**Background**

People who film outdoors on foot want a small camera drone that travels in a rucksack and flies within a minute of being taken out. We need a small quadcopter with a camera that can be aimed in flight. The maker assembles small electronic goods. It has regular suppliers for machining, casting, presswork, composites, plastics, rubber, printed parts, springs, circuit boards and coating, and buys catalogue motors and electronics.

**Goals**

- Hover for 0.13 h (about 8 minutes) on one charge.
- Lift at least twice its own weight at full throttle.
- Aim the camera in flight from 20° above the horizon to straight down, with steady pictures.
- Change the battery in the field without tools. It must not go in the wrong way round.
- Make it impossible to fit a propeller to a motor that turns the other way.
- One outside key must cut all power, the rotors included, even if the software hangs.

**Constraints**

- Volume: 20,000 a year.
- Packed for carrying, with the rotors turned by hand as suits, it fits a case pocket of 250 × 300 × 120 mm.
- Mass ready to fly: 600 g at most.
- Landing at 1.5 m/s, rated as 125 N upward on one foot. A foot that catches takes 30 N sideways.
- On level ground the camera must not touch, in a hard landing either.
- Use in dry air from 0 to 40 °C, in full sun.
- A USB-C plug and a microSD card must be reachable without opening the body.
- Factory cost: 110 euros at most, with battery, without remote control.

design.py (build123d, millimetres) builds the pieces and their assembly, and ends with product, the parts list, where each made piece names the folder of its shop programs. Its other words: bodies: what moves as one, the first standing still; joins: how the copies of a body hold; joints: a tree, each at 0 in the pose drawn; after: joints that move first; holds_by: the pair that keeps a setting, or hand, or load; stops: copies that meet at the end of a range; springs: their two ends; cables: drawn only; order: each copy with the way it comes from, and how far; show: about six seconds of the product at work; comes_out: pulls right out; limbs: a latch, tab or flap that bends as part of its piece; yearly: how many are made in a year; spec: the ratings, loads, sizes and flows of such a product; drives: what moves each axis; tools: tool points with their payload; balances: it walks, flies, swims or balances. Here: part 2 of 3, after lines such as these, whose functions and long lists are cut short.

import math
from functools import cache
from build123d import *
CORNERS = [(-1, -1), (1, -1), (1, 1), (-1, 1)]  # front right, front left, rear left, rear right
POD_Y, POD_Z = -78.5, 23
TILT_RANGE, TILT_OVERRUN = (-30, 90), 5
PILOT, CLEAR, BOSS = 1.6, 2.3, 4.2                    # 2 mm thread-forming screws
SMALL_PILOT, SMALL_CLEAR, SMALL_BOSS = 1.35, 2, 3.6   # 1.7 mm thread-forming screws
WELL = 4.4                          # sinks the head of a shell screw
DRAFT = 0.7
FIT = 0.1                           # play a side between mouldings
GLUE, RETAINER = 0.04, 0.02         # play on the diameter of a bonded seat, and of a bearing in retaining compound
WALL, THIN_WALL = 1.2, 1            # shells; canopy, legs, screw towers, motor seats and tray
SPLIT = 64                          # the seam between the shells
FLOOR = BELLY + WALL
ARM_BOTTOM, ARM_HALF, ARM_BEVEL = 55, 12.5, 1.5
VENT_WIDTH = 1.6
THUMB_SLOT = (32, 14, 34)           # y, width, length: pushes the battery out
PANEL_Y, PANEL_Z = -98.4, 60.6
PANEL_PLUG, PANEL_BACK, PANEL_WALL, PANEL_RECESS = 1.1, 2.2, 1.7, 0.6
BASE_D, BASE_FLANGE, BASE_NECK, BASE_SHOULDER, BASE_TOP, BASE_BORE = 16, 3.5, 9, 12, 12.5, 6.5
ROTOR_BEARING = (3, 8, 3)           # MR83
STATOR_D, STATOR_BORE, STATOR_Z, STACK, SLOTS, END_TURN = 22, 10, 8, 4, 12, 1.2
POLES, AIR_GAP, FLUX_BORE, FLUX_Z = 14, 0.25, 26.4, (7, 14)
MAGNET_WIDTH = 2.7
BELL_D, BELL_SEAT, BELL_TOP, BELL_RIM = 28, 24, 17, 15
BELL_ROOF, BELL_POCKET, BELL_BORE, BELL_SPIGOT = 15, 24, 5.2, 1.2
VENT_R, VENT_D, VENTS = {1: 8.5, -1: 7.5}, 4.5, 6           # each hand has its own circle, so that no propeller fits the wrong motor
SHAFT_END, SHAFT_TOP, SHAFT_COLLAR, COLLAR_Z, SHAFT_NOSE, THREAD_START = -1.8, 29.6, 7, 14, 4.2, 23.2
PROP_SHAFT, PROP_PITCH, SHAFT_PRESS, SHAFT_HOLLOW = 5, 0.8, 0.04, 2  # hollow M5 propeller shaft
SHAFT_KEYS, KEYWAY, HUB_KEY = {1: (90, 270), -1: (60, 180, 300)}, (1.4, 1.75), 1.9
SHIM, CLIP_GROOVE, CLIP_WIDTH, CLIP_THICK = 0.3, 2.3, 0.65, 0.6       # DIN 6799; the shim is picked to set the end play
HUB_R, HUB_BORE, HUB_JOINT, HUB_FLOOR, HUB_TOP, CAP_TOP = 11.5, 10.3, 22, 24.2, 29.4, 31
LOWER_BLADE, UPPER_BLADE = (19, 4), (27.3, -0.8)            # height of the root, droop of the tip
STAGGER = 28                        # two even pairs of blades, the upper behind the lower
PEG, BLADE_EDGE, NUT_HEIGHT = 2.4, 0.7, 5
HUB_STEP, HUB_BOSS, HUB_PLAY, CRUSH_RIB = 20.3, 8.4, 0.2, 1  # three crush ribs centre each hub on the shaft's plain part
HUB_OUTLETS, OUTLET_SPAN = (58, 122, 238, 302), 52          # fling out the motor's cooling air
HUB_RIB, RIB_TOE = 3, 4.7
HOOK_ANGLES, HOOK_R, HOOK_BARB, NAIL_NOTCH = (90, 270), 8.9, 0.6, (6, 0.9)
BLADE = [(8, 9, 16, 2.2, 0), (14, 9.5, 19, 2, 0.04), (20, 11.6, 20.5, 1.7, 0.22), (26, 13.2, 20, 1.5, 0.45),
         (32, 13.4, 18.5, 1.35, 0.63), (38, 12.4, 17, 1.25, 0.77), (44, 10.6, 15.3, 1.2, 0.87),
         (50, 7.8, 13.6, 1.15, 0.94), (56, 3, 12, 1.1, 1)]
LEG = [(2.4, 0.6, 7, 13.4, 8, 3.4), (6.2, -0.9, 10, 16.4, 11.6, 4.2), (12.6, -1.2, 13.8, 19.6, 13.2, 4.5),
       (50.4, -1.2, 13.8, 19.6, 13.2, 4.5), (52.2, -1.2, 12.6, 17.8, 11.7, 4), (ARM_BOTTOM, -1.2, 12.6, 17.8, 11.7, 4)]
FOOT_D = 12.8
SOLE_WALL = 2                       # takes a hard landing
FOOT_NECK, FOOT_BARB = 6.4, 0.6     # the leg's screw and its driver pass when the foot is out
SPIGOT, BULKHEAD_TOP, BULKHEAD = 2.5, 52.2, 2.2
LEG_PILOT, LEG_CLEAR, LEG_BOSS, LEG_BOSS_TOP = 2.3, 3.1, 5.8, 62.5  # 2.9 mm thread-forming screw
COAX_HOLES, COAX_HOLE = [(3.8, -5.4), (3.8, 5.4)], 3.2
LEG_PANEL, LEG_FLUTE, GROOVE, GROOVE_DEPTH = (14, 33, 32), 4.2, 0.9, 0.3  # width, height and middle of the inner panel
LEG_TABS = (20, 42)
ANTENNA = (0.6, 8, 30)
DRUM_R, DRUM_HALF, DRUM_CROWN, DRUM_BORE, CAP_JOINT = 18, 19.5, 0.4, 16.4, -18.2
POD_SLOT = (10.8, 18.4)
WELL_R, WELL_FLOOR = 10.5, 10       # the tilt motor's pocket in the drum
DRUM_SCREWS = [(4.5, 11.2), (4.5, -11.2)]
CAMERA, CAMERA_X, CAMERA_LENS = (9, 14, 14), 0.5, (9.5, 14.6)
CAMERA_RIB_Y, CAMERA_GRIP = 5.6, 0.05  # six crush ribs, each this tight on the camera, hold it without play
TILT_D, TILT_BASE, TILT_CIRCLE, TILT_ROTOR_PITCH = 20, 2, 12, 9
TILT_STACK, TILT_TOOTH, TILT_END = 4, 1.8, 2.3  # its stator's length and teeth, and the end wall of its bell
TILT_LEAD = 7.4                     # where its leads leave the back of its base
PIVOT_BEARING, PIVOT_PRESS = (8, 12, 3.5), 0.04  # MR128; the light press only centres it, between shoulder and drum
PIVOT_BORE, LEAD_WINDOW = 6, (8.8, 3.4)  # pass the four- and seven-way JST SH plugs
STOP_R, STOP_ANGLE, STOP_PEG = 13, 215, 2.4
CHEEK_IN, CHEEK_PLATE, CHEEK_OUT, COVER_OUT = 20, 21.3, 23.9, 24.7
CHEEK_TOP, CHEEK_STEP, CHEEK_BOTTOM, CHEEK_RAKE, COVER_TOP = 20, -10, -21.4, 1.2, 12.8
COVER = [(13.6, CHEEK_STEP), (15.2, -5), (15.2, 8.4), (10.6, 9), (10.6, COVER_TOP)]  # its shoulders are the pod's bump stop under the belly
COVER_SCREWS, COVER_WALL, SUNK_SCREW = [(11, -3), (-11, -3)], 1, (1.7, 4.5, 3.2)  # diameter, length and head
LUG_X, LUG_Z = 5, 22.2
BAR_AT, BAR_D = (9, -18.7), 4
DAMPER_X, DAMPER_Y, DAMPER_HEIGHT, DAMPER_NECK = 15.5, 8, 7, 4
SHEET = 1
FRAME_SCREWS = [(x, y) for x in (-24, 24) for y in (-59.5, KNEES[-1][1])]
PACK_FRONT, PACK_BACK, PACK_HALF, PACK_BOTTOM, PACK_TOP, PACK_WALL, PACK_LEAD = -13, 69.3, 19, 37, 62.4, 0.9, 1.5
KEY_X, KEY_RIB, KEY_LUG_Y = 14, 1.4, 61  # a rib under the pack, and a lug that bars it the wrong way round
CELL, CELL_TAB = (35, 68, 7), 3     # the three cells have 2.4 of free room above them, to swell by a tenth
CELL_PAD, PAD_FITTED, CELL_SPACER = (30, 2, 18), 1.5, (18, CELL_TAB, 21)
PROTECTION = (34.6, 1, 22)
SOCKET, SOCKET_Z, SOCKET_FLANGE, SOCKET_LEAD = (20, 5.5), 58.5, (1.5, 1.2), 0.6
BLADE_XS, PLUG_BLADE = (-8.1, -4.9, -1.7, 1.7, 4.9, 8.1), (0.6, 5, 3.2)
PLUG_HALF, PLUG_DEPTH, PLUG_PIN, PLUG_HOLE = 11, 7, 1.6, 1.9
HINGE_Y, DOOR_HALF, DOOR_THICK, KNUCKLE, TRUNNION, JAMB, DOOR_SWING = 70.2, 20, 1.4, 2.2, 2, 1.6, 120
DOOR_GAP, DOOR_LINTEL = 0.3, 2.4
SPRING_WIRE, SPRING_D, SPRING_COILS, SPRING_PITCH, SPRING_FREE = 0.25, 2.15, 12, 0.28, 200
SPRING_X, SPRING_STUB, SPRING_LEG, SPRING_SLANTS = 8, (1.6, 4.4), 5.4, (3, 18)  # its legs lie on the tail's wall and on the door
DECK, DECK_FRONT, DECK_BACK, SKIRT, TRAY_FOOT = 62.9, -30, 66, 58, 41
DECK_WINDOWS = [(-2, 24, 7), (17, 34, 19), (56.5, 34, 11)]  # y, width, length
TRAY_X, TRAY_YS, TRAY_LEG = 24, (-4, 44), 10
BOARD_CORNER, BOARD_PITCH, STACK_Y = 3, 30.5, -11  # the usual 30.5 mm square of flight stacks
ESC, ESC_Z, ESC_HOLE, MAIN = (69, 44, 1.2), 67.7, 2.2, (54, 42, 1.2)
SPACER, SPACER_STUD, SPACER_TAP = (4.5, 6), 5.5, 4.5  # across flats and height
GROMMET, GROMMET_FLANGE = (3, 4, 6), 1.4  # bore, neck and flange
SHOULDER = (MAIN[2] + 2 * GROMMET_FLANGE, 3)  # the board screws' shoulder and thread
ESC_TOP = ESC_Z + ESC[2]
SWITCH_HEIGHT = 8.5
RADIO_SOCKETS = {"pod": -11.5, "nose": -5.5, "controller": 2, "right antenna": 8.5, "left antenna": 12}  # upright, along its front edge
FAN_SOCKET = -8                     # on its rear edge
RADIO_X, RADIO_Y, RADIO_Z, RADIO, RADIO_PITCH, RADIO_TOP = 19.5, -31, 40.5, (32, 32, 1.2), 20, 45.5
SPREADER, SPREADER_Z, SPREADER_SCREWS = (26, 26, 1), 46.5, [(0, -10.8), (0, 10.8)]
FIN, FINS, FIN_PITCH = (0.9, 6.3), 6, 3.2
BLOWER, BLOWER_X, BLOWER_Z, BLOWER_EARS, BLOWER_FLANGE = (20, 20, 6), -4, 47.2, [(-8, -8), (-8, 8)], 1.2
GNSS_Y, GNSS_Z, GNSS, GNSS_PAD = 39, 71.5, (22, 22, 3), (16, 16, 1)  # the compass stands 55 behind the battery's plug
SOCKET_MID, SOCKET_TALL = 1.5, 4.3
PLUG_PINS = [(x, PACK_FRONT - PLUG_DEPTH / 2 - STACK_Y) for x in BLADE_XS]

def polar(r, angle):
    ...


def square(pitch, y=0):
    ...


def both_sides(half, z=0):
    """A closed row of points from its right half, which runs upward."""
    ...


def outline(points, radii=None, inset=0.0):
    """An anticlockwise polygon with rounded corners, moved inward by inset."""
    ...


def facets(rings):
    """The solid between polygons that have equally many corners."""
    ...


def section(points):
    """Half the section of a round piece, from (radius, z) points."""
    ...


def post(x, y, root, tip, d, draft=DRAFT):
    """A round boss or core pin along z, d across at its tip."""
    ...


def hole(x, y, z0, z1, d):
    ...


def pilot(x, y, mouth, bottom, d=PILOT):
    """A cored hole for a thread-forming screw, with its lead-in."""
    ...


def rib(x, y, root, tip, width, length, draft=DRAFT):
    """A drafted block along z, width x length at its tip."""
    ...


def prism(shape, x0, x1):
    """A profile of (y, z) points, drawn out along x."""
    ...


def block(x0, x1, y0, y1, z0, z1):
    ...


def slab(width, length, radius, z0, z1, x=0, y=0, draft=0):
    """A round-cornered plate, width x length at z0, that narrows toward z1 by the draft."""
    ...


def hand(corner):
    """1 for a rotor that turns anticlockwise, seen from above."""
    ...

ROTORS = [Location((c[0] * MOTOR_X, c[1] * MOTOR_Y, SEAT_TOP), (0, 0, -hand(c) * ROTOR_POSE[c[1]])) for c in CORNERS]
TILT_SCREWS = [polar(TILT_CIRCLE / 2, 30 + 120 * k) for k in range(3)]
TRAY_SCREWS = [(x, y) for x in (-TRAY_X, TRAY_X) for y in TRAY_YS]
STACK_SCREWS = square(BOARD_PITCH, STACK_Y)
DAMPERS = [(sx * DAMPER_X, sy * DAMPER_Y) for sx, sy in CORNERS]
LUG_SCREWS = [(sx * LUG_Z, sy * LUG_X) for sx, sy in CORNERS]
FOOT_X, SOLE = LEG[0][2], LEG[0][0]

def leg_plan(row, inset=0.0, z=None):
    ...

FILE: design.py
def lamination(d, bore, slots, tooth):
    with BuildSketch() as sheet:
        Circle(d / 2)
        Circle(d / 2 - 0.8, mode=Mode.SUBTRACT)
        with PolarLocations(d / 2, slots, start_angle=180 / slots):
            Rectangle(2.4, 1.3, mode=Mode.SUBTRACT)
        with PolarLocations((d + bore) / 4, slots):
            Rectangle((d - bore) / 2 - 0.8, tooth)
        Circle(bore / 2 + 1.3)
        Circle(bore / 2, mode=Mode.SUBTRACT)
    return sheet.sketch


def make_stator():
    """The laminated core of a 2204 motor"""
    with BuildPart() as core:
        extrude(lamination(STATOR_D, STATOR_BORE, SLOTS, 1.5), STACK)
    return core.part


def make_winding():
    """Twelve coils and the ring of wire that joins them"""
    inner, outer = STATOR_BORE / 2 + 1.6, STATOR_D / 2 - 1.2
    with BuildPart() as coil:
        for radius, width in ((inner, 3.2), (outer, 4.2)):
            with BuildSketch(Plane.YZ.offset(radius)):
                with Locations((0, STACK / 2)):
                    RectangleRounded(width, STACK + 2 * END_TURN, 1.3)
        loft()
        add(block(inner - 1, outer + 1, -0.75, 0.75, 0, STACK), mode=Mode.SUBTRACT)
    with BuildPart() as winding:
        with PolarLocations(0, SLOTS):
            add(coil.part)
        revolve(section([(inner + 0.4, -END_TURN - 0.3), (inner + 1.4, -END_TURN - 0.3), (inner + 1.4, -0.6), (inner + 0.4, -0.6)]), Axis.Z)
    return winding.part


def make_magnet_ring():
    """Steel flux ring with its fourteen magnets"""
    face = STATOR_D / 2 + AIR_GAP
    with BuildPart() as ring:
        revolve(section([(FLUX_BORE / 2, FLUX_Z[0]), (BELL_D / 2, FLUX_Z[0]), (BELL_D / 2, FLUX_Z[1]), (FLUX_BORE / 2, FLUX_Z[1])]), Axis.Z)
        with BuildSketch(Plane.XY.offset(STATOR_Z - 0.2)):
            with PolarLocations(face + 1, POLES):
                Rectangle(2.4, MAGNET_WIDTH)
            Circle(face, mode=Mode.SUBTRACT)
        extrude(amount=STACK + 0.4)
    return ring.part


def vented_bell(turning):
    spigot, pocket, low = (FLUX_BORE - GLUE) / 2, BELL_POCKET / 2, FLUX_Z[1] - BELL_SPIGOT
    with BuildPart() as bell:
        revolve(section([(BELL_BORE / 2, BELL_ROOF), (pocket, BELL_ROOF), (pocket, low), (spigot - 0.3, low), (spigot, low + 0.3), (spigot, FLUX_Z[1]),
                         (BELL_D / 2, FLUX_Z[1]), (BELL_D / 2, BELL_RIM), (BELL_SEAT / 2, BELL_TOP), (BELL_BORE / 2, BELL_TOP)]), Axis.Z)
        with PolarLocations(VENT_R[turning], VENTS):
            add(hole(0, 0, low, BELL_TOP + 1, VENT_D), mode=Mode.SUBTRACT)
    return bell.part


def make_bell():
    return vented_bell(1)


def make_bell_cw():
    return vented_bell(-1)


def keyed_shaft(turning):
    """Journal, collar, press seat and M5 end in one, with the grooves of its hand"""
    (width, floor), low, high = KEYWAY, BELL_TOP - 0.4, SHAFT_TOP + 1
    keyway = slab(high - low, width, 0.6, floor, PROP_SHAFT, x=-(low + high) / 2).rotate(Axis.Y, 90)
    journal, seat, top, groove = ROTOR_BEARING[0] / 2, (BELL_BORE + SHAFT_PRESS) / 2, PROP_SHAFT / 2, -SHIM - CLIP_WIDTH
    with BuildPart() as shaft:
        revolve(section([(0, SHAFT_END), (journal - 0.3, SHAFT_END), (journal, SHAFT_END + 0.3), (journal, groove), (CLIP_GROOVE / 2, groove),
                         (CLIP_GROOVE / 2, -SHIM), (journal, -SHIM), (journal, BASE_TOP), (SHAFT_NOSE / 2, BASE_TOP), (SHAFT_NOSE / 2, COLLAR_Z),
                         (SHAFT_COLLAR / 2, COLLAR_Z), (SHAFT_COLLAR / 2, BELL_ROOF), (seat, BELL_ROOF), (seat, BELL_TOP - 0.5),
                         (top, BELL_TOP - 0.1), (top, SHAFT_TOP - 0.5), (top - 0.5, SHAFT_TOP), (SHAFT_HOLLOW / 2, SHAFT_TOP),
                         (SHAFT_HOLLOW / 2, BELL_ROOF + 1), (0, BELL_ROOF + 1 - SHAFT_HOLLOW / 2 / math.tan(math.radians(59)))]), Axis.Z)
        add([keyway.rotate(Axis.Z, angle) for angle in SHAFT_KEYS[turning]], mode=Mode.SUBTRACT)
    return shaft.part


def make_motor_shaft():
    return keyed_shaft(1)


def make_motor_shaft_cw():
    return keyed_shaft(-1)


def blade_line(row, root, droop, turning, lift):
    """Trailing edge, middle and leading edge of a blade section, its faces lift x half the thickness off the camber line."""
    r, chord, pitch, thick, share = row
    z, (y, rise) = root - droop * share, polar(chord / 2, pitch)
    return [(r, -turning * y, z - rise + lift * BLADE_EDGE / 2), (r, 0, z + 0.04 * chord + lift * thick / 2), (r, turning * y, z + rise + lift * BLADE_EDGE / 2)]


def blades(root, droop, turning):
    sections = []
    for row in BLADE:
        top, under = (blade_line(row, root, droop, turning, lift) for lift in (1, -1))
        sections.append(Wire([Edge.make_three_point_arc(*top), Edge.make_line(top[2], under[2]),
                              Edge.make_three_point_arc(*under[::-1]), Edge.make_line(under[0], top[0])]))
    blade = Solid.make_loft(sections)
    return [blade, blade.rotate(Axis.Z, 180)]


def hub_bore(turning, top, bottom):
    """Crush ribs that centre the hub, and keys that enter the grooves of its hand's shaft"""
    ribs = [hole(*polar((PROP_SHAFT + CRUSH_RIB) / 2, angle), bottom, top + 0.5, CRUSH_RIB) for angle in (0, 120, 240)]
    ribs += [hole(*polar(HUB_KEY + CRUSH_RIB / 2, angle), bottom, top + 0.5, CRUSH_RIB) for angle in SHAFT_KEYS[turning]]
    return post(0, 0, top + 0.5, bottom, PROP_SHAFT + HUB_PLAY, 0.5).cut(*ribs)


def hub_outlets():
    root = LOWER_BLADE[0]
    outlet = Solid.revolve(section([(HUB_BORE - 0.3, BELL_TOP), (HUB_R + 0.3, BELL_TOP), (HUB_R + 0.3, root), (HUB_BORE - 0.3, root)]), OUTLET_SPAN, Axis.Z)
    return [outlet.rotate(Axis.Z, angle - OUTLET_SPAN / 2) for angle in HUB_OUTLETS]


def lower_propeller(turning):
    """Two blades on a spoked hub, whose hollow pegs enter two vents of the bell. Under its web, it is the motor's fan."""
    root, boss, circle = LOWER_BLADE[0], HUB_BOSS / 2, VENT_R[turning]
    with BuildPart() as prop:
        revolve(section([(0, BELL_TOP), (HUB_R - 0.05, BELL_TOP), (HUB_R, root), (HUB_R - 0.05, HUB_JOINT), (0, HUB_JOINT)]), Axis.Z)
        add(blades(*LOWER_BLADE, turning))
        revolve(section([(boss, BELL_TOP), (HUB_BORE, BELL_TOP), (HUB_BORE - 0.1, root), (boss + 0.1, root)]), Axis.Z, mode=Mode.SUBTRACT)
        revolve(section([(0, HUB_JOINT), (HUB_BORE, HUB_JOINT), (HUB_BORE - 0.1, HUB_STEP), (0, HUB_STEP)]), Axis.Z, mode=Mode.SUBTRACT)
        add(hub_outlets(), mode=Mode.SUBTRACT)
        add([post(x, 0, root, tip, VENT_D - 0.2, 0.5) for x in (-circle, circle) for tip in (BELL_TOP - 2, HUB_JOINT)]
            + [rib(0, 0, root + 0.1, BELL_TOP, 2 * HUB_BORE + 0.6, HUB_RIB)])
        add([post(x, 0, HUB_JOINT + 1, BELL_TOP - 3, PEG, 0.5) for x in (-circle, circle)] + [hub_bore(turning, HUB_STEP, BELL_TOP)], mode=Mode.SUBTRACT)
    return prop.part


def upper_propeller(turning):
    """Two blades on a cup that hides the nut; its pegs set the stagger, and its sleeve stands on the lower hub's web."""
    root, top, catch = UPPER_BLADE[0], HUB_TOP - 1.8, HOOK_R + FIT / 2
    slope = [(RIB_TOE, HUB_FLOOR - 0.2), (HUB_BORE + 0.3, HUB_FLOOR - 0.2), (HUB_BORE + 0.3, top), (HUB_BORE - 1.4, top), (RIB_TOE, HUB_FLOOR)]
    buttress = facets([[(r, side * (HUB_RIB / 2 + 0.015 * (top - z)), z) for r, z in slope] for side in (-1, 1)])
    eye = prism([(HOOK_R - 2, HUB_JOINT), (catch + 0.75, HUB_JOINT), (catch, HUB_JOINT + 0.75), (catch, HUB_FLOOR + 0.2), (HOOK_R - 2, HUB_FLOOR + 0.2)], -1.2, 1.2)
    notch = block(-NAIL_NOTCH[0] / 2, NAIL_NOTCH[0] / 2, HOOK_R, HUB_R + 1, HUB_TOP - NAIL_NOTCH[1], HUB_TOP)
    with BuildPart() as prop:
        revolve(section([(0, HUB_STEP), (HUB_BOSS / 2, HUB_STEP), (HUB_BOSS / 2 + 0.1, HUB_JOINT), (HUB_R - 0.1, HUB_JOINT), (HUB_R, root),
                         (HUB_R - 0.05, HUB_TOP), (0, HUB_TOP)]), Axis.Z)
        add(blades(*UPPER_BLADE, turning))
        revolve(section([(0, HUB_FLOOR), (HUB_BORE - 1.3, HUB_FLOOR), (HUB_BORE - 0.1, HUB_FLOOR + 1.2), (HUB_BORE, HUB_TOP - 2.5),
                         (HUB_BORE, HUB_TOP + 1), (0, HUB_TOP + 1)]), Axis.Z, mode=Mode.SUBTRACT)
        add([buttress, buttress.rotate(Axis.Z, 180)])  # take the blades' pull to the floor under the nut
        add([post(*polar(VENT_R[turning], turning * STAGGER + a), HUB_JOINT + 0.2, HUB_JOINT - 2.5, PEG - 0.05) for a in (0, 180)])
        add([cut.rotate(Axis.Z, angle - 90) for cut in (eye, notch) for angle in HOOK_ANGLES] + [hub_bore(turning, HUB_FLOOR, HUB_STEP).rotate(Axis.Z, turning * STAGGER)], mode=Mode.SUBTRACT)
    return prop.part


def make_lower_propeller_ccw():
    return lower_propeller(1)


def make_lower_propeller_cw():
    return lower_propeller(-1)


def make_upper_propeller_ccw():
    return upper_propeller(1)


def make_upper_propeller_cw():
    return upper_propeller(-1)


def hook_windows():
    """The openings through which the cap's barbs are moulded"""
    window = facets([[(r, side * half, z) for r, side in ((inner, -1), (outer, -1), (outer, 1), (inner, 1))]
                     for inner, outer, half, z in ((HOOK_R, HUB_BORE - 0.1, 1.05, HUB_JOINT + FIT), (HOOK_R - 0.1, HUB_BORE, 1.15, CAP_TOP + 1))])
    return [window.rotate(Axis.Z, angle) for angle in HOOK_ANGLES]


def make_hub_cap():
    plug, tip, barb = HUB_BORE - FIT - 0.05, HUB_TOP - 1.6, HUB_JOINT + FIT
    shape = [(HOOK_R - 1.1, HUB_TOP + 0.6), (HOOK_R - 0.95, barb - 1.5), (HOOK_R - 0.1, barb - 1.5), (HOOK_R + HOOK_BARB, barb - 0.2),
             (HOOK_R + HOOK_BARB, barb), (HOOK_R, barb + HOOK_BARB), (HOOK_R, HUB_TOP + 0.6)]
    hook = facets([[(r, side * (0.85 + 0.01 * (z - barb)), z) for r, z in shape] for side in (-1, 1)])
    with BuildPart() as cap:
        revolve(section([(0, CAP_TOP), (5, CAP_TOP), (HUB_BORE, CAP_TOP - 0.4), (HUB_R - 0.3, CAP_TOP - 0.8), (HUB_R - 0.05, HUB_TOP), (plug, HUB_TOP),
                         (plug, tip + 0.4), (plug - 0.25, tip), (plug - 0.9, tip), (plug - 1, HUB_TOP + 0.2), (5, CAP_TOP - 1.1), (0, CAP_TOP - 1.1)]), Axis.Z)
        add(hook_windows(), mode=Mode.SUBTRACT)
        add([hook.rotate(Axis.Z, angle) for angle in HOOK_ANGLES])  # their 45 degree barbs let go when a nail lifts the cap
    return cap.part


# ================================================================ legs
def leg_body(inset=0.0):
    """The whole leg; with an inset, its room, which is open at the top."""
    rises = (0.96 * SOLE_WALL / THIN_WALL, 0.4, 0.2, -0.4, -0.4, 1)
    shares = (1.3, 1.8, 1, 1, 1, 1)  # thicker round the sole
    body = facets([leg_plan(row, share * inset, row[0] + rise * inset) for row, rise, share in zip(LEG, rises, shares)])
    x, lift = polar(10, DRAFT)  # the sole is drafted to both sides of the seam
    wedge = ((0, 0), (x, lift), (x, -1), (-x, -1), (-x, lift))
    return body - facets([[(FOOT_X + dx, y, SOLE + rises[0] * inset + dz) for dx, dz in wedge] for y in (-15, 15)])


def outside_seam(reach=30):
    """All that lies on the guard's side of a leg's seam."""
    line = [(FOOT_X, -reach), *((seam, z) for z, _, seam, *_ in LEG), (LEG[-1][2], ARM_BOTTOM + reach)]
    points = line + [(2 * reach, ARM_BOTTOM + reach), (2 * reach, -reach)]
    return Solid.extrude(Face(Wire.make_polygon([(x, -2 * reach, z) for x, z in points])), (0, 4 * reach, 0))


def bulkhead():
    """The plate across a leg's top, which its screw clamps to the arm."""
    seam, lean = LEG[-1][2], math.tan(math.radians(0.6))
    xs = (FOOT_X - 12, seam, FOOT_X + 16)
    grown = [(abs(x - seam) - (seam - FOOT_X)) * lean for x in xs]
    shape = [(x, BULKHEAD_TOP + g) for x, g in zip(xs, grown)] + [(x, BULKHEAD_TOP - BULKHEAD - g) for x, g in zip(xs, grown)][::-1]
    return facets([[(x, y, z) for x, z in shape] for y in (-15, 15)]) & leg_body(THIN_WALL / 2)


def make_leg():
    width, height, middle = LEG_PANEL
    inner, under = LEG[2][1], BULKHEAD_TOP - BULKHEAD - 1
    with BuildPart() as leg:
        add(leg_body())
        add(leg_body(THIN_WALL), mode=Mode.SUBTRACT)
        add(bulkhead())
        add([outside_seam(), hole(FOOT_X, 0, 0, SOLE + 2, FOOT_NECK)], mode=Mode.SUBTRACT)
        add([hole(FOOT_X, 0, under, ARM_BOTTOM, LEG_CLEAR)] + [hole(x, y, under, ARM_BOTTOM, COAX_HOLE) for x, y in COAX_HOLES], mode=Mode.SUBTRACT)
        with BuildSketch(Plane.YZ.offset(inner)):
            with Locations((0, middle)):
                RectangleRounded(width, height, 4)
                RectangleRounded(width - 2 * GROOVE, height - 2 * GROOVE, 4 - GROOVE, mode=Mode.SUBTRACT)
        extrude(amount=GROOVE_DEPTH, mode=Mode.SUBTRACT)
    return leg.part


def make_leg_guard():
    _, _, seam, outer, half, _ = LEG[2]
    with BuildPart() as tabs:  # ribs that reach into the leg and line the two up
        add([rib(-z, side * (half - THIN_WALL - 1.4), outer, seam - 2, 1, 2.3).rotate(Axis.Y, 90) for z in LEG_TABS for side in (-1, 1)])
        add(leg_body(THIN_WALL / 2), mode=Mode.INTERSECT)
    with BuildPart() as guard:
        add(leg_body())
        add(leg_body(THIN_WALL), mode=Mode.SUBTRACT)
        add(bulkhead())
        add(outside_seam(), mode=Mode.INTERSECT)
        add(tabs.part)
        add(hole(FOOT_X, 0, 0, SOLE + 2, FOOT_NECK), mode=Mode.SUBTRACT)
        with BuildSketch(Plane.YZ.offset(outer)):
            with Locations(*[(y, LEG_PANEL[2]) for y in (-LEG_FLUTE, LEG_FLUTE)]):
                SlotOverall(LEG_PANEL[1] - 1, GROOVE, rotation=90)
        extrude(amount=-GROOVE_DEPTH, mode=Mode.SUBTRACT)
    return guard.part


def make_foot():
    """A rubber pad, buttoned into the leg's sole."""
    r, neck, lip = FOOT_D / 2, FOOT_NECK / 2, SOLE + SOLE_WALL
    with BuildPart() as foot:
        with BuildSketch(Plane.XZ):
            with BuildLine():
                Polyline((r, SOLE), (neck, SOLE), (neck, lip), (neck + FOOT_BARB, lip), (neck + FOOT_BARB, lip + 0.4), (neck - 0.3, lip + 1.6), (neck - 1.3, lip + 1.6),
                         (neck - 1.4, SOLE), (0, SOLE), (0, 0), (2.5, 0))
                RadiusArc((2.5, 0), (r, SOLE), -5.5)
            make_face()
        revolve(axis=Axis.Z)
    return foot.part


def make_antenna():
    """A meandered 2.4 GHz strip with its coaxial joint"""
    thick, width, length = ANTENNA
    with BuildPart() as strip:
        add([block(0, thick, -width / 2, width / 2, -length, 0), block(thick, thick + 1.6, -1.2, 1.2, -5, -1)])
    return strip.part


# ================================================================ pod
def pod_slot(grow, x0, x1):
    with BuildSketch(Plane.YZ.offset(x0)) as slot:
        SlotOverall(POD_SLOT[1] + 2 * grow, POD_SLOT[0] + 2 * grow)
    return Solid.extrude(slot.sketch.face(), (x1 - x0, 0, 0))


def camera_ribs(root):
    """Crush ribs in the camera's cradle, each with a lead-in"""
    r = CRUSH_RIB / 2
    x, y = (size / 2 - CAMERA_GRIP + r for size in CAMERA[:2])
    crush = Solid.revolve(section([(0, 0.5), (r / 2, 0.5), (r, 2), (r, root), (0, root)]), 360, Axis.Z)
    places = [(sx * x, sy * CAMERA_RIB_Y) for sx, sy in CORNERS] + [(0, -y), (0, y)]
    return [crush.moved(Location((CAMERA_X + u, v, 0))) for u, v in places]


def make_drum():
    end, rim, floor = DRUM_HALF - WALL, DRUM_R - DRUM_CROWN, WELL_FLOOR - WALL
    depth, width, height = CAMERA
    with BuildPart() as drum:
        with BuildSketch(Plane.XZ):
            with BuildLine():
                ThreePointArc((rim, CAP_JOINT), (DRUM_R, 0), (rim, -CAP_JOINT))
                Polyline((rim, -CAP_JOINT), (rim - 0.9, DRUM_HALF), (0, DRUM_HALF), (0, floor),
                         (WELL_R + WALL, floor), (WELL_R + WALL + 0.1, end), (DRUM_BORE - 0.7, end), (DRUM_BORE - 0.2, end - 0.8),
                         (DRUM_BORE + 0.15, CAP_JOINT), (rim, CAP_JOINT))
            make_face()
        revolve(axis=Axis.Z)
        # the camera's cradle, open toward the lens, and two ledges that it stands on
        add(slab(depth + 2.4, width + 2.4, 1.4, floor + 0.1, 0, x=CAMERA_X, draft=0.5))
        add([rib(CAMERA_X, 0, -1, floor, depth + 0.1, width + 0.1, 0.5), rib(-depth / 2, 0, -1, height / 2 - 1, 4, CAMERA_LENS[0] + 0.4)], mode=Mode.SUBTRACT)
        add([rib(CAMERA_X + side * (depth / 2 - 0.2), 0, floor + 0.1, height / 2, 1.4, 2) for side in (-1, 1)])
        add(camera_ribs(floor + 0.1))
        add([post(x, y, end + 0.1, 0, SMALL_BOSS, 0.5) for x, y in DRUM_SCREWS])
        add(post(0, 0, DRUM_HALF, WELL_FLOOR, 2 * WELL_R), mode=Mode.SUBTRACT)
        add([pilot(x, y, 0, floor - 1, SMALL_PILOT) for x, y in DRUM_SCREWS]
            + [hole(0, y, floor - 0.1, WELL_FLOOR + 1, 1.8) for y in (-TILT_ROTOR_PITCH / 2, TILT_ROTOR_PITCH / 2)]
            + [hole(0, 0, floor - 0.1, WELL_FLOOR + 1, 4.1), pod_slot(FIT, -DRUM_R - 1, -DRUM_R + 5)], mode=Mode.SUBTRACT)
    return drum.part

def make_drum_cap():
    rim, inside, seat = DRUM_R - DRUM_CROWN, CAP_JOINT, (PIVOT_BEARING[1] + GLUE) / 2
    shoulder = -DRUM_HALF + PIVOT_BEARING[2] + 0.2
    first, last = STOP_ANGLE - TILT_RANGE[1] - TILT_OVERRUN, STOP_ANGLE - TILT_RANGE[0] + TILT_OVERRUN
    with BuildPart() as cap:
        revolve(section([(0, -DRUM_HALF), (rim - 0.9, -DRUM_HALF), (rim, inside), (DRUM_BORE - 0.05, inside), (DRUM_BORE - 0.2, inside + 1.5),
                         (DRUM_BORE - 1.1, inside + 1.5), (DRUM_BORE - 1.2, inside), (seat + 1.4, inside), (seat + 1.3, shoulder + 1), (0, shoulder + 1)]), Axis.Z)
        add([post(x, y, inside - 0.1, 0, SMALL_BOSS + 2, 0.5) for x, y in DRUM_SCREWS])
        add([post(-3.4, y, inside - 0.1, -CAMERA[2] / 2 - FIT, 2.2) for y in (-6.6, 6.6)])  # hold the camera down
        revolve(section([(0, -DRUM_HALF), (seat + 0.3, -DRUM_HALF), (seat + 0.035, -DRUM_HALF + 0.3), (seat, shoulder), (seat - 0.6, shoulder),
                         (seat - 0.6, shoulder + 1.1), (0, shoulder + 1.1)]), Axis.Z, mode=Mode.SUBTRACT)
        add([post(x, y, -DRUM_HALF - 1, -1, SMALL_BOSS, 0.5) for x, y in DRUM_SCREWS], mode=Mode.SUBTRACT)
        add([hole(x, y, -2, 1, SMALL_CLEAR) for x, y in DRUM_SCREWS], mode=Mode.SUBTRACT)
        with BuildSketch(Plane.XY.offset(-DRUM_HALF)):  # the stop peg's groove
            SlotArc(Edge.make_three_point_arc(*(polar(STOP_R, a) for a in (first, (first + last) / 2, last))), STOP_PEG + 0.6)
        extrude(amount=inside + DRUM_HALF, mode=Mode.SUBTRACT)
    return cap.part


def make_pod_window():
    def sleeve(inner, outer):
        return Solid.revolve(section([(inner, -10), (outer, -10), (outer, 10), (inner, 10)]), 360, Axis.Z)
    with BuildPart() as window:
        add(pod_slot(1.1, -DRUM_R - 1, -5) & sleeve(DRUM_BORE - 1.15, DRUM_BORE - 0.1))  # flange, bonded inside the drum
        add(pod_slot(0, -DRUM_R - 1, -5) & sleeve(DRUM_BORE - 0.2, DRUM_R))
        add(pod_slot(-1.1, -DRUM_R - 1, -5) & sleeve(DRUM_BORE - 2, DRUM_R - 1.2), mode=Mode.SUBTRACT)
    return window.part


def make_pod_camera():
    """14 mm camera with an M8 lens and an inertial chip, its socket on the back"""
    depth, width, height = CAMERA
    with BuildPart() as camera:
        add([slab(depth, width, 1, -height / 2, height / 2, x=CAMERA_X), block(CAMERA_X, CAMERA_X + depth / 2 + 1.5, -3, 3, -4, -1)])
        add(Solid.make_cylinder(CAMERA_LENS[0] / 2, CAMERA_LENS[1], Plane(origin=(0, 0, 0), z_dir=(-1, 0, 0))))
        add(Solid.make_cone(3.6, 2, 1, Plane(origin=(-CAMERA_LENS[1], 0, 0), z_dir=(1, 0, 0))), mode=Mode.SUBTRACT)
    return camera.part


def make_tilt_stator():
    """Base, bearing tube and nine-tooth stator of the gimbal motor"""
    base, inside = CHEEK_IN - TILT_BASE, WELL_FLOOR + TILT_END
    with BuildPart() as stator:
        add([hole(0, 0, base, CHEEK_IN, TILT_D), hole(0, 0, inside + 0.2, base, 6.2)])
        extrude(Pos(0, 0, (inside + base - TILT_STACK) / 2) * lamination(TILT_D - 3.6, 4.6, 9, TILT_TOOTH), TILT_STACK)
        add([hole(0, 0, base - 5, CHEEK_IN, 2.06), hole(0, 0, CHEEK_IN - 1.2, CHEEK_IN, 5)] + [hole(x, y, base, CHEEK_IN, 1.6) for x, y in TILT_SCREWS], mode=Mode.SUBTRACT)
    return stator.part


def make_tilt_rotor():
    """Bell, shaft and encoder magnet seat of the gimbal motor"""
    r, mouth, inside = TILT_D / 2, CHEEK_IN - TILT_BASE - 0.3, WELL_FLOOR + TILT_END
    with BuildPart() as rotor:
        revolve(section([(0, WELL_FLOOR - 1), (2, WELL_FLOOR - 1), (2, WELL_FLOOR), (r, WELL_FLOOR), (r, mouth), (r - 1.6, mouth), (r - 1.6, inside),
                         (1.6, inside), (1.6, inside + 0.15), (1, inside + 0.15), (1, CHEEK_IN - 1.15), (2, CHEEK_IN - 1.15), (2, CHEEK_IN - 0.9), (0, CHEEK_IN - 0.9)]), Axis.Z)
        add([hole(0, y, WELL_FLOOR, inside, 1.6) for y in (-TILT_ROTOR_PITCH / 2, TILT_ROTOR_PITCH / 2)], mode=Mode.SUBTRACT)
    return rotor.part


def make_encoder_magnet():
    with BuildPart() as magnet:
        Cylinder(2, 1, align=(Align.CENTER, Align.CENTER, Align.MIN))
    return magnet.part


def make_tilt_encoder():
    """A Hall angle chip under a round board"""
    with BuildPart() as encoder:
        add([hole(0, 0, 0, 0.8, 8.4), block(-1.5, 1.5, -1.5, 1.5, -0.8, 0)])
    return encoder.part


def cover_plan(z, inset=0.0, top=COVER_TOP):
    half = COVER[:-1] + [(COVER[-1][0], top)]
    return outline(both_sides(half, z), (2, 6, 1.6, 0.6, 0, 0, 0.6, 1.6, 6, 2), inset)


def cheek(bar_x):
    """One side of the yoke: a plate under its cover, two lugs on top, and a guard that reaches below the drum."""
    def guard(z, bottom, half):
        corners = both_sides([(half, bottom), (COVER[0][0] + 0.6, CHEEK_STEP - FIT)], z)
        raked = [(x, y + CHEEK_RAKE * (y == bottom and x * bar_x < 0), z) for x, y, z in corners]
        return outline(raked, (3, 0.8, 0.8, 3), (z - CHEEK_IN) * 0.04)
    with BuildPart() as side:
        add(Solid.make_loft([guard(CHEEK_IN, CHEEK_BOTTOM, 12.4), guard(CHEEK_PLATE, CHEEK_BOTTOM, 12.4), guard(CHEEK_OUT, CHEEK_BOTTOM + 5.4, 12)], ruled=True))
        extrude(Face(cover_plan(CHEEK_IN, 1 + FIT, CHEEK_TOP + 1 + FIT)), CHEEK_PLATE - CHEEK_IN, dir=(0, 0, 1))
        add(block(-10, 10, CHEEK_STEP - 1, CHEEK_STEP + 2, CHEEK_IN, CHEEK_PLATE))
        for x in (-LUG_X, LUG_X):
            add(facets([[(x + sx * (BOSS / 2 + lean), y, z) for sx, y in ((-1, low - lean), (1, low - lean), (1, CHEEK_TOP), (-1, CHEEK_TOP))]
                        for z, lean, low in ((CHEEK_PLATE - 0.1, 0.05, COVER_TOP + 0.3), (LUG_Z + BOSS / 2, 0, COVER_TOP + 0.3))]))
            add(pilot(x, LUG_Z, -CHEEK_TOP, -CHEEK_TOP + 5.8).rotate(Axis.X, 90), mode=Mode.SUBTRACT)
        add(slab(14, 4, 1.5, CHEEK_IN - 0.1, CHEEK_OUT - 1.3, y=CHEEK_STEP - 3.4, draft=2), mode=Mode.SUBTRACT)
        add([post(x, y, CHEEK_PLATE - 0.1, COVER_OUT - COVER_WALL, SMALL_BOSS) for x, y in COVER_SCREWS])
        add([hole(bar_x, BAR_AT[1], CHEEK_PLATE, CHEEK_OUT + 1, WELL)]
            + [pilot(x, y, COVER_OUT - COVER_WALL, CHEEK_IN - 0.1, SMALL_PILOT) for x, y in COVER_SCREWS], mode=Mode.SUBTRACT)
        add(hole(bar_x, BAR_AT[1], CHEEK_IN - 1, CHEEK_OUT, CLEAR - 0.1), mode=Mode.SUBTRACT)
    return side.part


def make_motor_cheek():
    with BuildPart() as side:
        add(cheek(BAR_AT[0]))
        with BuildSketch(Plane.XY.offset(CHEEK_IN)):
            Circle(2.9)
            with Locations(*TILT_SCREWS):
                Circle(0.9)
            with Locations((0, TILT_LEAD + 1.2)):
                RectangleRounded(*LEAD_WINDOW, 0.6)  # the motor's leads
        extrude(amount=CHEEK_PLATE - CHEEK_IN, mode=Mode.SUBTRACT)
    return side.part


def make_idler_cheek():
    r, width = (PIVOT_BEARING[0] + PIVOT_PRESS) / 2, PIVOT_BEARING[2]
    shoulder = DRUM_HALF - 0.2
    peg = polar(STOP_R, 180 - STOP_ANGLE)
    with BuildPart() as side:
        add(cheek(-BAR_AT[0]))
        revolve(section([(0, CHEEK_IN), (r + 0.55, CHEEK_IN), (r + 0.5, shoulder), (r, shoulder), (r, shoulder - width + 0.3), (r - 0.3, shoulder - width), (0, shoulder - width)]), Axis.Z)
        add(post(*peg, CHEEK_IN + 0.1, -CAP_JOINT + 0.1, STOP_PEG))
        revolve(section([(0, CHEEK_PLATE), (PIVOT_BORE / 2 + 0.9, CHEEK_PLATE), (PIVOT_BORE / 2 + 0.05, CHEEK_IN + 0.2), (PIVOT_BORE / 2, shoulder - width),
                         (0, shoulder - width)]), Axis.Z, mode=Mode.SUBTRACT)
    return side.part


def make_cheek_cover():
    with BuildPart() as cover:
        add(Solid.make_loft([cover_plan(CHEEK_IN, 0, COVER_TOP + 3), cover_plan(COVER_OUT - 0.7, 0.08, COVER_TOP + 3), cover_plan(COVER_OUT, 0.8, COVER_TOP + 3)], ruled=True))
        add(Solid.make_loft([cover_plan(CHEEK_IN - 1, 0.98, COVER_TOP + 6), cover_plan(COVER_OUT - COVER_WALL, 1.1, COVER_TOP + 6)], ruled=True), mode=Mode.SUBTRACT)
        add(block(-10.2, 10.2, CHEEK_STEP - 1, CHEEK_STEP + 3, CHEEK_IN - 1, CHEEK_PLATE), mode=Mode.SUBTRACT)
        split(bisect_by=Plane((0, COVER_TOP, CHEEK_IN), z_dir=(0, 1, 0.02)), keep=Keep.BOTTOM)
        with Locations(*[(x, y, COVER_OUT) for x, y in COVER_SCREWS]):
            CounterSinkHole(SMALL_CLEAR / 2, SUNK_SCREW[2] / 2 + FIT, 2 * COVER_WALL, 90)
    return cover.part


def make_guard_bar():
    with BuildPart() as bar:
        Cylinder(BAR_D / 2, 2 * CHEEK_IN)
        add([hole(0, 0, side * CHEEK_IN, side * (CHEEK_IN - 6), 2) for side in (-1, 1)], mode=Mode.SUBTRACT)
    return bar.part


# Stamped plates: corners as (x, y, radius), holes as (x, y, diameter)
def stamped(half):
    return half + [(-x, y, r) for x, y, r in half[::-1]]


PLATE_EDGE = stamped([(20.5, -13, 3), (25.2, -7.5, 2), (25.2, -2, 0.8), (20.4, -2, 1), (20.4, 2, 1), (25.2, 2, 0.8), (25.2, 7.5, 2), (20.5, 13, 3)])
PLATE_HOLES = [(x, y, DAMPER_NECK) for x, y in DAMPERS] + [(x, y, CLEAR) for x, y in LUG_SCREWS] + [(0, 0, 18)]
PRONG_Y = PANEL_Y + PANEL_BACK + FIT - POD_Y
FRAME_EDGE = stamped([(11, -5, 2), (14, PRONG_Y, 1), (19.6, PRONG_Y, 1), (19.6, 14.5, 2), (27.5, 14.5, 2), (27.5, 31.5, 2), (19, 31.5, 2), (12, 21, 3)])
FRAME_HOLES = [(x, y, DAMPER_NECK) for x, y in DAMPERS] + [(x, y - POD_Y, CLEAR) for x, y in FRAME_SCREWS] + [(0, 8.5, 18)]


def blank(edge, holes, thickness):
    with BuildPart() as plate:
        with BuildSketch():
            add(Face(outline([(x, y) for x, y, _ in edge], [r for _, _, r in edge])))
            for x, y, d in holes:
                with Locations((x, y)):
                    Circle(d / 2, mode=Mode.SUBTRACT)
        extrude(amount=thickness)
    return plate.part


def make_damper_plate():
    return blank(PLATE_EDGE, PLATE_HOLES, SHEET)


def make_damper_frame():
    return blank(FRAME_EDGE, FRAME_HOLES, SHEET)


def fin_section():
    """The heat spreader's extruded section, its corners rounded"""
    half, base, top = SPREADER[1] / 2, SPREADER[2], SPREADER[2] + FIN[1]
    fins = [(FIN_PITCH * ((FINS - 1) / 2 - k) + side * FIN[0] / 2, z) for k in range(FINS) for side, z in ((1, base), (1, top), (-1, top), (-1, base))]
    points = [(-half, 0), (half, 0), (half, base), *fins, (-half, base)]
    return outline(points, [0.4] * len(points))


def make_heat_spreader():
    with BuildPart() as spreader:
        with BuildSketch(Plane.YZ):
            add(Face(fin_section()))
        extrude(amount=SPREADER[0] / 2, both=True)
        add([hole(x, y, -1, SPREADER[2] + 1, CLEAR) for x, y in SPREADER_SCREWS], mode=Mode.SUBTRACT)
    return spreader.part


def make_damper():
    """A hollow silicone ball with a button at each end"""
    neck, half = DAMPER_NECK / 2, DAMPER_HEIGHT / 2
    end = [(3.5, 0.9), (2.6, half - 0.8), (2.8, half), (neck, half), (neck, half + SHEET), (2.7, half + SHEET), (neck, half + SHEET + 1.2), (1, half + SHEET + 1.2), (1, half - 1), (2.5, 0.7)]
    with BuildPart() as damper:
        revolve(section(end + [(r, -z) for r, z in end[::-1]]), Axis.Z)
    return damper.part


# ================================================================ battery and electronics
PACK_LENGTH, PACK_Y = PACK_BACK - PACK_FRONT, (PACK_BACK + PACK_FRONT) / 2
LID_Z = PACK_TOP - 1.1
CELL_Y, CELL_Z = PACK_BACK - PACK_WALL - PAD_FITTED - CELL[1] / 2, PACK_BOTTOM + PACK_WALL
PROTECTION_Y = CELL_Y - CELL[1] / 2 - CELL_TAB
SOCKET_DEPTH = PROTECTION_Y - PROTECTION[1] - PACK_FRONT


def socket_notch():
    return block(-SOCKET[0] / 2 - FIT, SOCKET[0] / 2 + FIT, PACK_FRONT - 1, PACK_FRONT + 5, SOCKET_Z - SOCKET[1] / 2, PACK_TOP)


def pack_tub(inset):
    """The case's solid, its lower front edge chamfered; with an inset, its room."""
    front, low, lead = PACK_FRONT + inset, PACK_BOTTOM + inset, PACK_LEAD + 0.3 - 0.6 * inset
    tub = slab(2 * (PACK_HALF - inset), PACK_LENGTH - 2 * inset, 2.5 - inset, LID_Z, low, y=PACK_Y, draft=DRAFT)
    return tub - prism([(front - 1, low - 1), (front + lead + 1, low - 1), (front - 1, low + lead + 1)], -PACK_HALF - 1, PACK_HALF + 1)


def make_battery_case():
    floor, top, flange = CELL_Z - 0.1, LID_Z - 1, SOCKET[0] / 2 + SOCKET_FLANGE[0] + FIT
    slot = (PACK_FRONT + PACK_WALL + FIT, PACK_FRONT + PACK_WALL + SOCKET_FLANGE[1] + 2.5 * FIT)
    key = [(PACK_FRONT + 2.5, PACK_BOTTOM + 0.1), (PACK_FRONT + 5, PACK_BOTTOM - KEY_RIB), (PACK_BACK - 1, PACK_BOTTOM - KEY_RIB), (PACK_BACK - 0.9, PACK_BOTTOM + 0.1)]
    with BuildPart() as posts:  # two take the plug's push from the socket's flange, four hold the protection board by its edges
        add([rib(side * (flange - 0.25), PACK_FRONT + 2.2, floor, top, 2.5, 2.8, 0.5) for side in (-1, 1)])
        add([rib(side * PROTECTION[0] / 2, PROTECTION_Y - PROTECTION[1] / 2 + y, floor, top, 2.4, 0.9, 0.5) for side in (-1, 1) for y in (-1.2, 1.2)])
        add(pack_tub(PACK_WALL / 2), mode=Mode.INTERSECT)
    with BuildPart() as case:
        add(pack_tub(0))
        add(pack_tub(PACK_WALL), mode=Mode.SUBTRACT)
        add(posts.part)
        add([socket_notch(), rib(0, sum(slot) / 2, top + 0.1, SOCKET_Z - SOCKET[1] / 2, 2 * flange, slot[1] - slot[0], 0.5)], mode=Mode.SUBTRACT)
        add([rib(0, THUMB_SLOT[0] + y, PACK_BOTTOM + 0.1, PACK_BOTTOM - 0.4, 10, 1, 15) for y in (-12, -9, -6)])  # thumb grip
        add(prism(key, KEY_X - 0.6, KEY_X + 0.6))
    return case.part


def make_battery_lid():
    width, length = 2 * (PACK_HALF - PACK_WALL - FIT), PACK_LENGTH - 2 * (PACK_WALL + FIT)
    with BuildPart() as lid:
        add(slab(width, length, 1.5, LID_Z, LID_Z - 0.9, y=PACK_Y, draft=3))
        add([slab(width - 2, length - 2, 0.6, LID_Z - 1, LID_Z, y=PACK_Y, draft=3), block(-13, 13, PACK_FRONT, PACK_FRONT + 3, LID_Z - 1, LID_Z)], mode=Mode.SUBTRACT)
        add(slab(2 * PACK_HALF, PACK_LENGTH, 2.5, LID_Z, PACK_TOP, y=PACK_Y, draft=5))
    return lid.part


def make_cell():
    with BuildPart() as cell:
        Box(*CELL, align=(Align.CENTER, Align.CENTER, Align.MIN))
        fillet(cell.edges().filter_by(Axis.Y), 1.5)
        add([block(x - 3, x + 3, -CELL[1] / 2 - CELL_TAB, -CELL[1] / 2, CELL[2] / 2 - 0.15, CELL[2] / 2 + 0.15) for x in (-12.5, 12.5)])  # tabs
    return cell.part


def make_pad(size):
    with BuildPart() as pad:
        Box(*size, align=(Align.CENTER, Align.CENTER, Align.MIN))
    return pad.part


def make_protection_board():
    width, thick, height = PROTECTION
    with BuildPart() as board:
        add([block(-width / 2, width / 2, -thick, 0, 0, height)] + [block(x - 2.5, x + 2.5, -thick - 1.2, -thick, 3, 9) for x in (-10, -3.5, 3.5, 10)])
    return board.part


def blade_shape(x, *stations):
    """A blade or its slot, through (y, half thickness, half height) stations."""
    return facets([[(x + sx * thick, y, sz * height) for sx, sz in CORNERS] for y, thick, height in stations])


def make_battery_socket():
    (width, height), (thick, length, tall) = SOCKET, PLUG_BLADE
    slot, flange = (thick / 2 + 0.05, tall / 2 + 0.3), PACK_WALL + 2 * FIT
    with BuildPart() as socket:
        add([block(-width / 2, width / 2, 0, SOCKET_DEPTH, -height / 2, height / 2),
             block(-width / 2 - SOCKET_FLANGE[0], width / 2 + SOCKET_FLANGE[0], flange, flange + SOCKET_FLANGE[1], -height / 2, height / 2)])
        add([blade_shape(x, (0, *(half + SOCKET_LEAD for half in slot)), (2 * SOCKET_LEAD, *slot), (length + 0.5, *slot)) for x in BLADE_XS], mode=Mode.SUBTRACT)
    return socket.part


def make_battery_plug():
    """Three blades a pole, whose pins are soldered into the speed controller above them."""
    thick, length, tall = PLUG_BLADE
    with BuildPart() as plug:
        add(block(-PLUG_HALF, PLUG_HALF, -PLUG_DEPTH, 0, -SOCKET[1] / 2, ESC_Z - SOCKET_Z))
        add([blade_shape(x, (0, thick / 2, tall / 2), (length - 0.8, thick / 2, tall / 2), (length, 0.1, tall / 2 - 0.5)) for x in BLADE_XS])
        add([hole(x, -PLUG_DEPTH / 2, ESC_Z - SOCKET_Z, ESC_TOP + 0.8 - SOCKET_Z, PLUG_PIN) for x in BLADE_XS])
    return plug.part


def tray_arch(inset, low, y0, y1):
    """The tray's cross-section from y0 to y1: a deck on two leaning sides."""
    half, top = PACK_HALF + 0.3 + THIN_WALL - inset, DECK + THIN_WALL - inset
    side = [(half + (top - low) * math.tan(math.radians(1)), low), (half, top)]
    return Solid.extrude(Face(Wire.make_polygon([(x, y0, z) for x, z, _ in both_sides(side)])), (0, y1 - y0, 0))


def make_battery_tray():
    legs = [(y + side * (TRAY_LEG / 2 + lean), z) for y in TRAY_YS for side, lean, z in ((-1, 2, SKIRT), (-1, 0, TRAY_FOOT), (1, 0, TRAY_FOOT), (1, 2, SKIRT))]
    with BuildPart() as tray:
        with BuildSketch(Plane.YZ):
            Polygon((DECK_FRONT, DECK + THIN_WALL), (DECK_FRONT, DECK), (DECK_FRONT + 6, SKIRT), *legs, (DECK_BACK - 1, SKIRT), (DECK_BACK, DECK), (DECK_BACK, DECK + THIN_WALL), align=None)
        extrude(amount=TRAY_X, both=True)
        add(tray_arch(0, TRAY_FOOT - 1, DECK_FRONT - 1, DECK_BACK + 1), mode=Mode.INTERSECT)
        add([slab(7, TRAY_LEG - 1, 0.6, TRAY_FOOT, TRAY_FOOT + WALL, x=x - math.copysign(0.3, x), y=y, draft=2) for x, y in TRAY_SCREWS])
        add(tray_arch(THIN_WALL, TRAY_FOOT - 2, DECK_FRONT - 1, DECK_BACK + 1), mode=Mode.SUBTRACT)
        # bosses for the stack, the satellite receiver's hollow stand, and two ribs that back the plug
        add([post(x, y, DECK + 0.8, ESC_Z, BOSS) for x, y in STACK_SCREWS] + [rib(0, GNSS_Y, DECK + 0.8, GNSS_Z, *GNSS_PAD[:2])]
            + [rib(x, PACK_FRONT - PLUG_DEPTH - FIT - 2.6, DECK + 0.1, SOCKET_Z - 1, WALL, 5) for x in (-7, 7)])
        add([pilot(x, y, ESC_Z, DECK - 1) for x, y in STACK_SCREWS] + [hole(x, y, TRAY_FOOT - 1, TRAY_FOOT + 2, CLEAR) for x, y in TRAY_SCREWS]
            + [rib(0, GNSS_Y, DECK - 0.1, GNSS_Z - 1, GNSS_PAD[0] - 2, GNSS_PAD[1] - 2)], mode=Mode.SUBTRACT)
        with BuildSketch(Plane.XY.offset(DECK)):
            for y, width, length in DECK_WINDOWS:
                with Locations((0, y)):
                    RectangleRounded(width, length, 3)
            with Locations((0, PACK_FRONT - PLUG_DEPTH / 2)):  # locates the plug, and passes its blades
                Rectangle(2 * (PLUG_HALF + FIT), PLUG_DEPTH + 2 * FIT)
            with Locations((0, PACK_FRONT)):
                RectangleRounded(2 * BLADE_XS[-1] + 1.6, 2 * PLUG_BLADE[1] + 1, 0.6)
        extrude(amount=WALL, mode=Mode.SUBTRACT)
    return tray.part


DOOR_DROP = SPLIT - FLOOR - DOOR_GAP  # the door's frame: y down from the hinge, z outward
SPRING_WRAP = 360 * SPRING_COILS + SPRING_SLANTS[1] - SPRING_SLANTS[0]
SPRING_LENGTH = SPRING_PITCH * SPRING_WRAP / 360


def make_battery_door():
    (stub, reach), root, sill = SPRING_STUB, SPRING_X - 0.5, SPRING_LEG - 0.9
    with BuildPart() as door:
        with BuildSketch():
            with Locations((0, DOOR_DROP / 2)):
                Rectangle(2 * DOOR_HALF, DOOR_DROP)
            with GridLocations(4, 1, 7, 1):
                with Locations((0, DOOR_DROP / 2)):
                    SlotOverall(12, VENT_WIDTH, rotation=90, mode=Mode.SUBTRACT)
        extrude(amount=DOOR_THICK / 2, both=True)
        Cylinder(KNUCKLE / 2, 2 * DOOR_HALF, rotation=(0, 90, 0))
        Cylinder(TRUNNION / 2, 2 * (DOOR_HALF + DOOR_GAP + JAMB + 0.3), rotation=(0, 90, 0))
        # the spring's notch and stub, and the groove that keeps its leg
        add([block(root, root + 2 * reach, -KNUCKLE, sill, -KNUCKLE, KNUCKLE), block(root, root + 1, sill, SPRING_LEG + 1, -KNUCKLE, 0.5 - DOOR_THICK / 2)], mode=Mode.SUBTRACT)
        add(Solid.make_cylinder(stub / 2, reach, Plane((root, 0, 0), z_dir=(1, 0, 0))))
    return door.part


def spring_legs():
    """Each leg's root on the coil and its tip: on the tail's wall, and on the door."""
    legs = []
    for x, slant, length in zip((SPRING_X + SPRING_LENGTH, SPRING_X), SPRING_SLANTS, (-SPRING_LEG, SPRING_LEG)):
        root = Vector(x, *polar(SPRING_D / 2, 90 - slant))
        legs.append((root, root + Vector(0, *polar(length, -slant))))
    return legs


def make_door_spring():
    r, wire = SPRING_D / 2, SPRING_WIRE / 2
    with BuildPart() as spring:
        with BuildSketch(Plane.YZ.offset(SPRING_X - wire - 0.02)):
            Circle(r + wire + 0.01)
            Circle(r - wire, mode=Mode.SUBTRACT)
        extrude(amount=SPRING_LENGTH + SPRING_WIRE + 0.04)
        add([Solid.make_cylinder(wire, SPRING_LEG, Plane(root, z_dir=tip - root)) for root, tip in spring_legs()])
    return spring.part


def circuit_board(size, mount, pins=()):
    with BuildPart() as board:
        with BuildSketch():
            RectangleRounded(*size[:2], BOARD_CORNER)
            with Locations(*square(BOARD_PITCH)):
                Circle(mount / 2, mode=Mode.SUBTRACT)
            for pin in pins:
                with Locations(pin):
                    Circle(PLUG_HOLE / 2, mode=Mode.SUBTRACT)
        extrude(amount=size[2])
    return board.part


def make_flight_controller():
    return circuit_board(MAIN, GROMMET[1])


def make_speed_controller():
    return circuit_board(ESC, ESC_HOLE, PLUG_PINS)


def make_board_spacer():
    with BuildPart() as spacer:
        with BuildSketch():
            RegularPolygon(SPACER[0] / 2, 6, major_radius=False)
        extrude(amount=SPACER[1])
        revolve(section([(0, -SPACER_STUD), (0.5, -SPACER_STUD), (1, 0.8 - SPACER_STUD), (1, 0), (0, 0)]), Axis.Z)
        add(hole(0, 0, SPACER[1] - SPACER_TAP, SPACER[1], 2), mode=Mode.SUBTRACT)
    return spacer.part


def make_grommet():
    """Keeps the rotors' shaking from the inertial unit. The screw's head squeezes it by 0.3."""
    bore, neck, flange = (d / 2 for d in GROMMET)
    low, high = -GROMMET_FLANGE, MAIN[2] + GROMMET_FLANGE + 0.3
    with BuildPart() as grommet:
        revolve(section([(bore, low), (flange - 0.7, low), (flange, low + 0.7), (flange, 0), (neck, 0), (neck, MAIN[2]), (flange, MAIN[2]),
                         (flange, high - 0.7), (flange - 0.7, high), (bore, high)]), Axis.Z)
    return grommet.part


def make_board_screw():
    """Its shoulder seats on the spacer, so that the grommet stays soft."""
    r, head, end = GROMMET[0] / 2, GROMMET[2] / 2 - 0.25, -SHOULDER[0] - SHOULDER[1]
    with BuildPart() as screw:
        revolve(section([(0, end), (0.75, end), (1, end + 0.25), (1, -SHOULDER[0]), (r, -SHOULDER[0]), (r, 0), (head, 0), (head, 0.5), (head - 1, 0.9), (0, 0.9)]), Axis.Z)
        with Locations((0, 0, 0.9)):
            Box(2.2, 0.5, 1.6, mode=Mode.SUBTRACT)
            Box(0.5, 2.2, 1.6, mode=Mode.SUBTRACT)
    return screw.part


def make_power_switch():
    with BuildPart() as switch:
        add([block(-3, 3, -3, 3, 0, 3.6), post(0, 0, 3.6, SWITCH_HEIGHT, 3, 1)])
    return switch.part


def make_radio():
    """Video processor and radio under one shield. Its USB-C socket (8.94 x 3.26) and microSD slot face out through the hull's flank."""
    edge, top = RADIO[0] / 2, RADIO[2]
    with BuildPart() as radio:
        add([slab(*RADIO[:2], 2, 0, top), slab(15, 17, 1, top, RADIO_TOP - RADIO_Z), block(edge - 13, edge, -6, 6, -1.6, 0)])
        add([block(x - half, x + half, -edge, 2.9 - edge, top, top + SOCKET_TALL) for x, half in zip(RADIO_SOCKETS.values(), (2.5, 2.5, 4, 1.3, 1.3))]
            + [block(FAN_SOCKET - 2, FAN_SOCKET + 2, edge - 2.9, edge, top, top + SOCKET_TALL)]
            + [hole(x, y, top, SPREADER_Z - RADIO_Z, 3.6) for x, y in SPREADER_SCREWS])
        for width, height, depth, mode in ((8.94, 3.26, 7.3, Mode.ADD), (8.34, 2.56, 6.2, Mode.SUBTRACT)):
            with BuildSketch(Plane.YZ.offset(edge + 1)):
                with Locations((0, top + 1.6)):
                    SlotOverall(width, height)
            extrude(amount=-depth, mode=mode)
        add([hole(x, y, -1, 2, CLEAR) for x, y in square(RADIO_PITCH)] + [hole(x, y, 0, SPREADER_Z, 2) for x, y in SPREADER_SCREWS]
            + [block(edge - 12, edge, -5.6, 5.6, -1.2, -0.3)], mode=Mode.SUBTRACT)
    return radio.part


def make_blower():
    width, length, height = BLOWER
    with BuildPart() as blower:
        add(slab(width, length, 1.5, 0, height))
        add([hole(0.5, 0, 0.6, height - 0.6, 15), hole(0.5, 0, 0, 1, 12), block(0.5, width, -7.5, 7.5, 0.6, height - 0.6)]
            + [slab(7, 7, 2, BLOWER_FLANGE, height, x * 1.2, y * 1.2) for x, y in BLOWER_EARS] + [hole(x, y, 0, height, SMALL_CLEAR) for x, y in BLOWER_EARS], mode=Mode.SUBTRACT)
        add(hole(0.5, 0, 1, height, 7))
    return blower.part


def make_satellite_receiver():
    """Receiver and compass under an 18 mm ceramic patch."""
    with BuildPart() as receiver:
        add([slab(*GNSS[:2], 1.5, 0, GNSS[2]), slab(18, 18, 2, GNSS[2], GNSS[2] + 4)])
    return receiver.part


# ================================================================ standard parts
def pan_screw(d, length, head, height, point):
    with BuildPart() as screw:
        revolve(section([(0, -length), (point[0] / 2, -length), (d / 2, point[1] - length), (d / 2, 0), (head / 2, 0), (head / 2, 0.55 * height),
                         (0.32 * head, height), (0, height)]), Axis.Z)
        with Locations((0, 0, height)):
            Box(0.55 * head, 0.12 * head, height, mode=Mode.SUBTRACT)
            Box(0.12 * head, 0.55 * head, height, mode=Mode.SUBTRACT)
    return screw.part


def make_tapping_screw(d, length):
    return pan_screw(d, length, 1.9 * d, 0.83 * d, (0.2 * d, 0.8 * d))


def make_machine_screw(d, length):
    return pan_screw(d, length, 2 * d, 0.8 * d, (0.75 * d, 0.12 * d))


def make_cover_screw():
    d, length, head = SUNK_SCREW
    with BuildPart() as screw:
        revolve(section([(0, -length), (0.3 * d, -length), (d / 2, 0.5 - length), (d / 2, (d - head) / 2), (head / 2, 0), (0, 0)]), Axis.Z)
        Box(0.5 * head, 0.12 * head, 1, mode=Mode.SUBTRACT)
        Box(0.12 * head, 0.5 * head, 1, mode=Mode.SUBTRACT)
    return screw.part


def make_lock_nut():
    with BuildPart() as nut:
        with BuildSketch():
            RegularPolygon(4, 6, major_radius=False)
        extrude(amount=NUT_HEIGHT - 1.4)
        revolve(section([(0, 1), (3.75, 1), (3.75, NUT_HEIGHT - 0.6), (3.2, NUT_HEIGHT), (0, NUT_HEIGHT)]), Axis.Z)
        Hole(PROP_SHAFT / 2)
    return nut.part


def make_ring(bore, outside, width):
    with BuildPart() as ring:
        Cylinder(outside / 2, width, align=(Align.CENTER, Align.CENTER, Align.MIN))
        Hole(bore / 2)
    return ring.part


def make_inner_ring(bore, outside, width):
    return make_ring(bore, bore + 0.3 * (outside - bore), width)


def make_outer_ring(bore, outside, width):
    """With its balls and shields, which stand back from the faces."""
    inner, race = (bore + 0.3 * (outside - bore)) / 2 + 0.02, (outside - 0.35 * (outside - bore)) / 2
    with BuildPart() as ring:
        revolve(section([(inner, 0.3), (race, 0.3), (race, 0), (outside / 2, 0), (outside / 2, width), (race, width), (race, width - 0.3), (inner, width - 0.3)]), Axis.Z)
    return ring.part


def make_clip():
    with BuildPart() as clip:  # DIN 6799
        with BuildSketch():
            Circle(3)
            Circle(CLIP_GROOVE / 2, mode=Mode.SUBTRACT)
            with Locations((3, 0)):
                Rectangle(6, 1.94, mode=Mode.SUBTRACT)
        extrude(amount=CLIP_THICK)
    return clip.part


# ================================================================ assembly
def spots(points, z, y=0, flip=False):
    """Places for screws whose heads bear at z, from above or, flipped, from below."""
    return [Location((px, py + y, z), (180 * flip, 0, 0)) for px, py in points]


BEARING_ZS = (0, BASE_TOP - ROTOR_BEARING[2])
PIVOT_Z = -DRUM_HALF + 0.2
ANTENNA_AT = (LEG[2][1] + THIN_WALL, 0, 43)
SOCKET_AT = (0, PACK_FRONT, SOCKET_Z)
RADIO_AT = Location((RADIO_X, RADIO_Y, 0))
UPPER_HUBS = [rotor * Location((0, 0, 0), (0, 0, -hand(corner) * STAGGER)) for corner, rotor in zip(CORNERS, ROTORS)]

if __name__ == "__main__":
    screw, leg_screw, small_screw, sunk_screw = make_tapping_screw(2, 6), make_tapping_screw(2.9, 9.5), make_tapping_screw(1.7, 5), make_cover_screw()
    m2_screw, m16_screw = make_machine_screw(2, 5), make_machine_screw(1.6, 3)
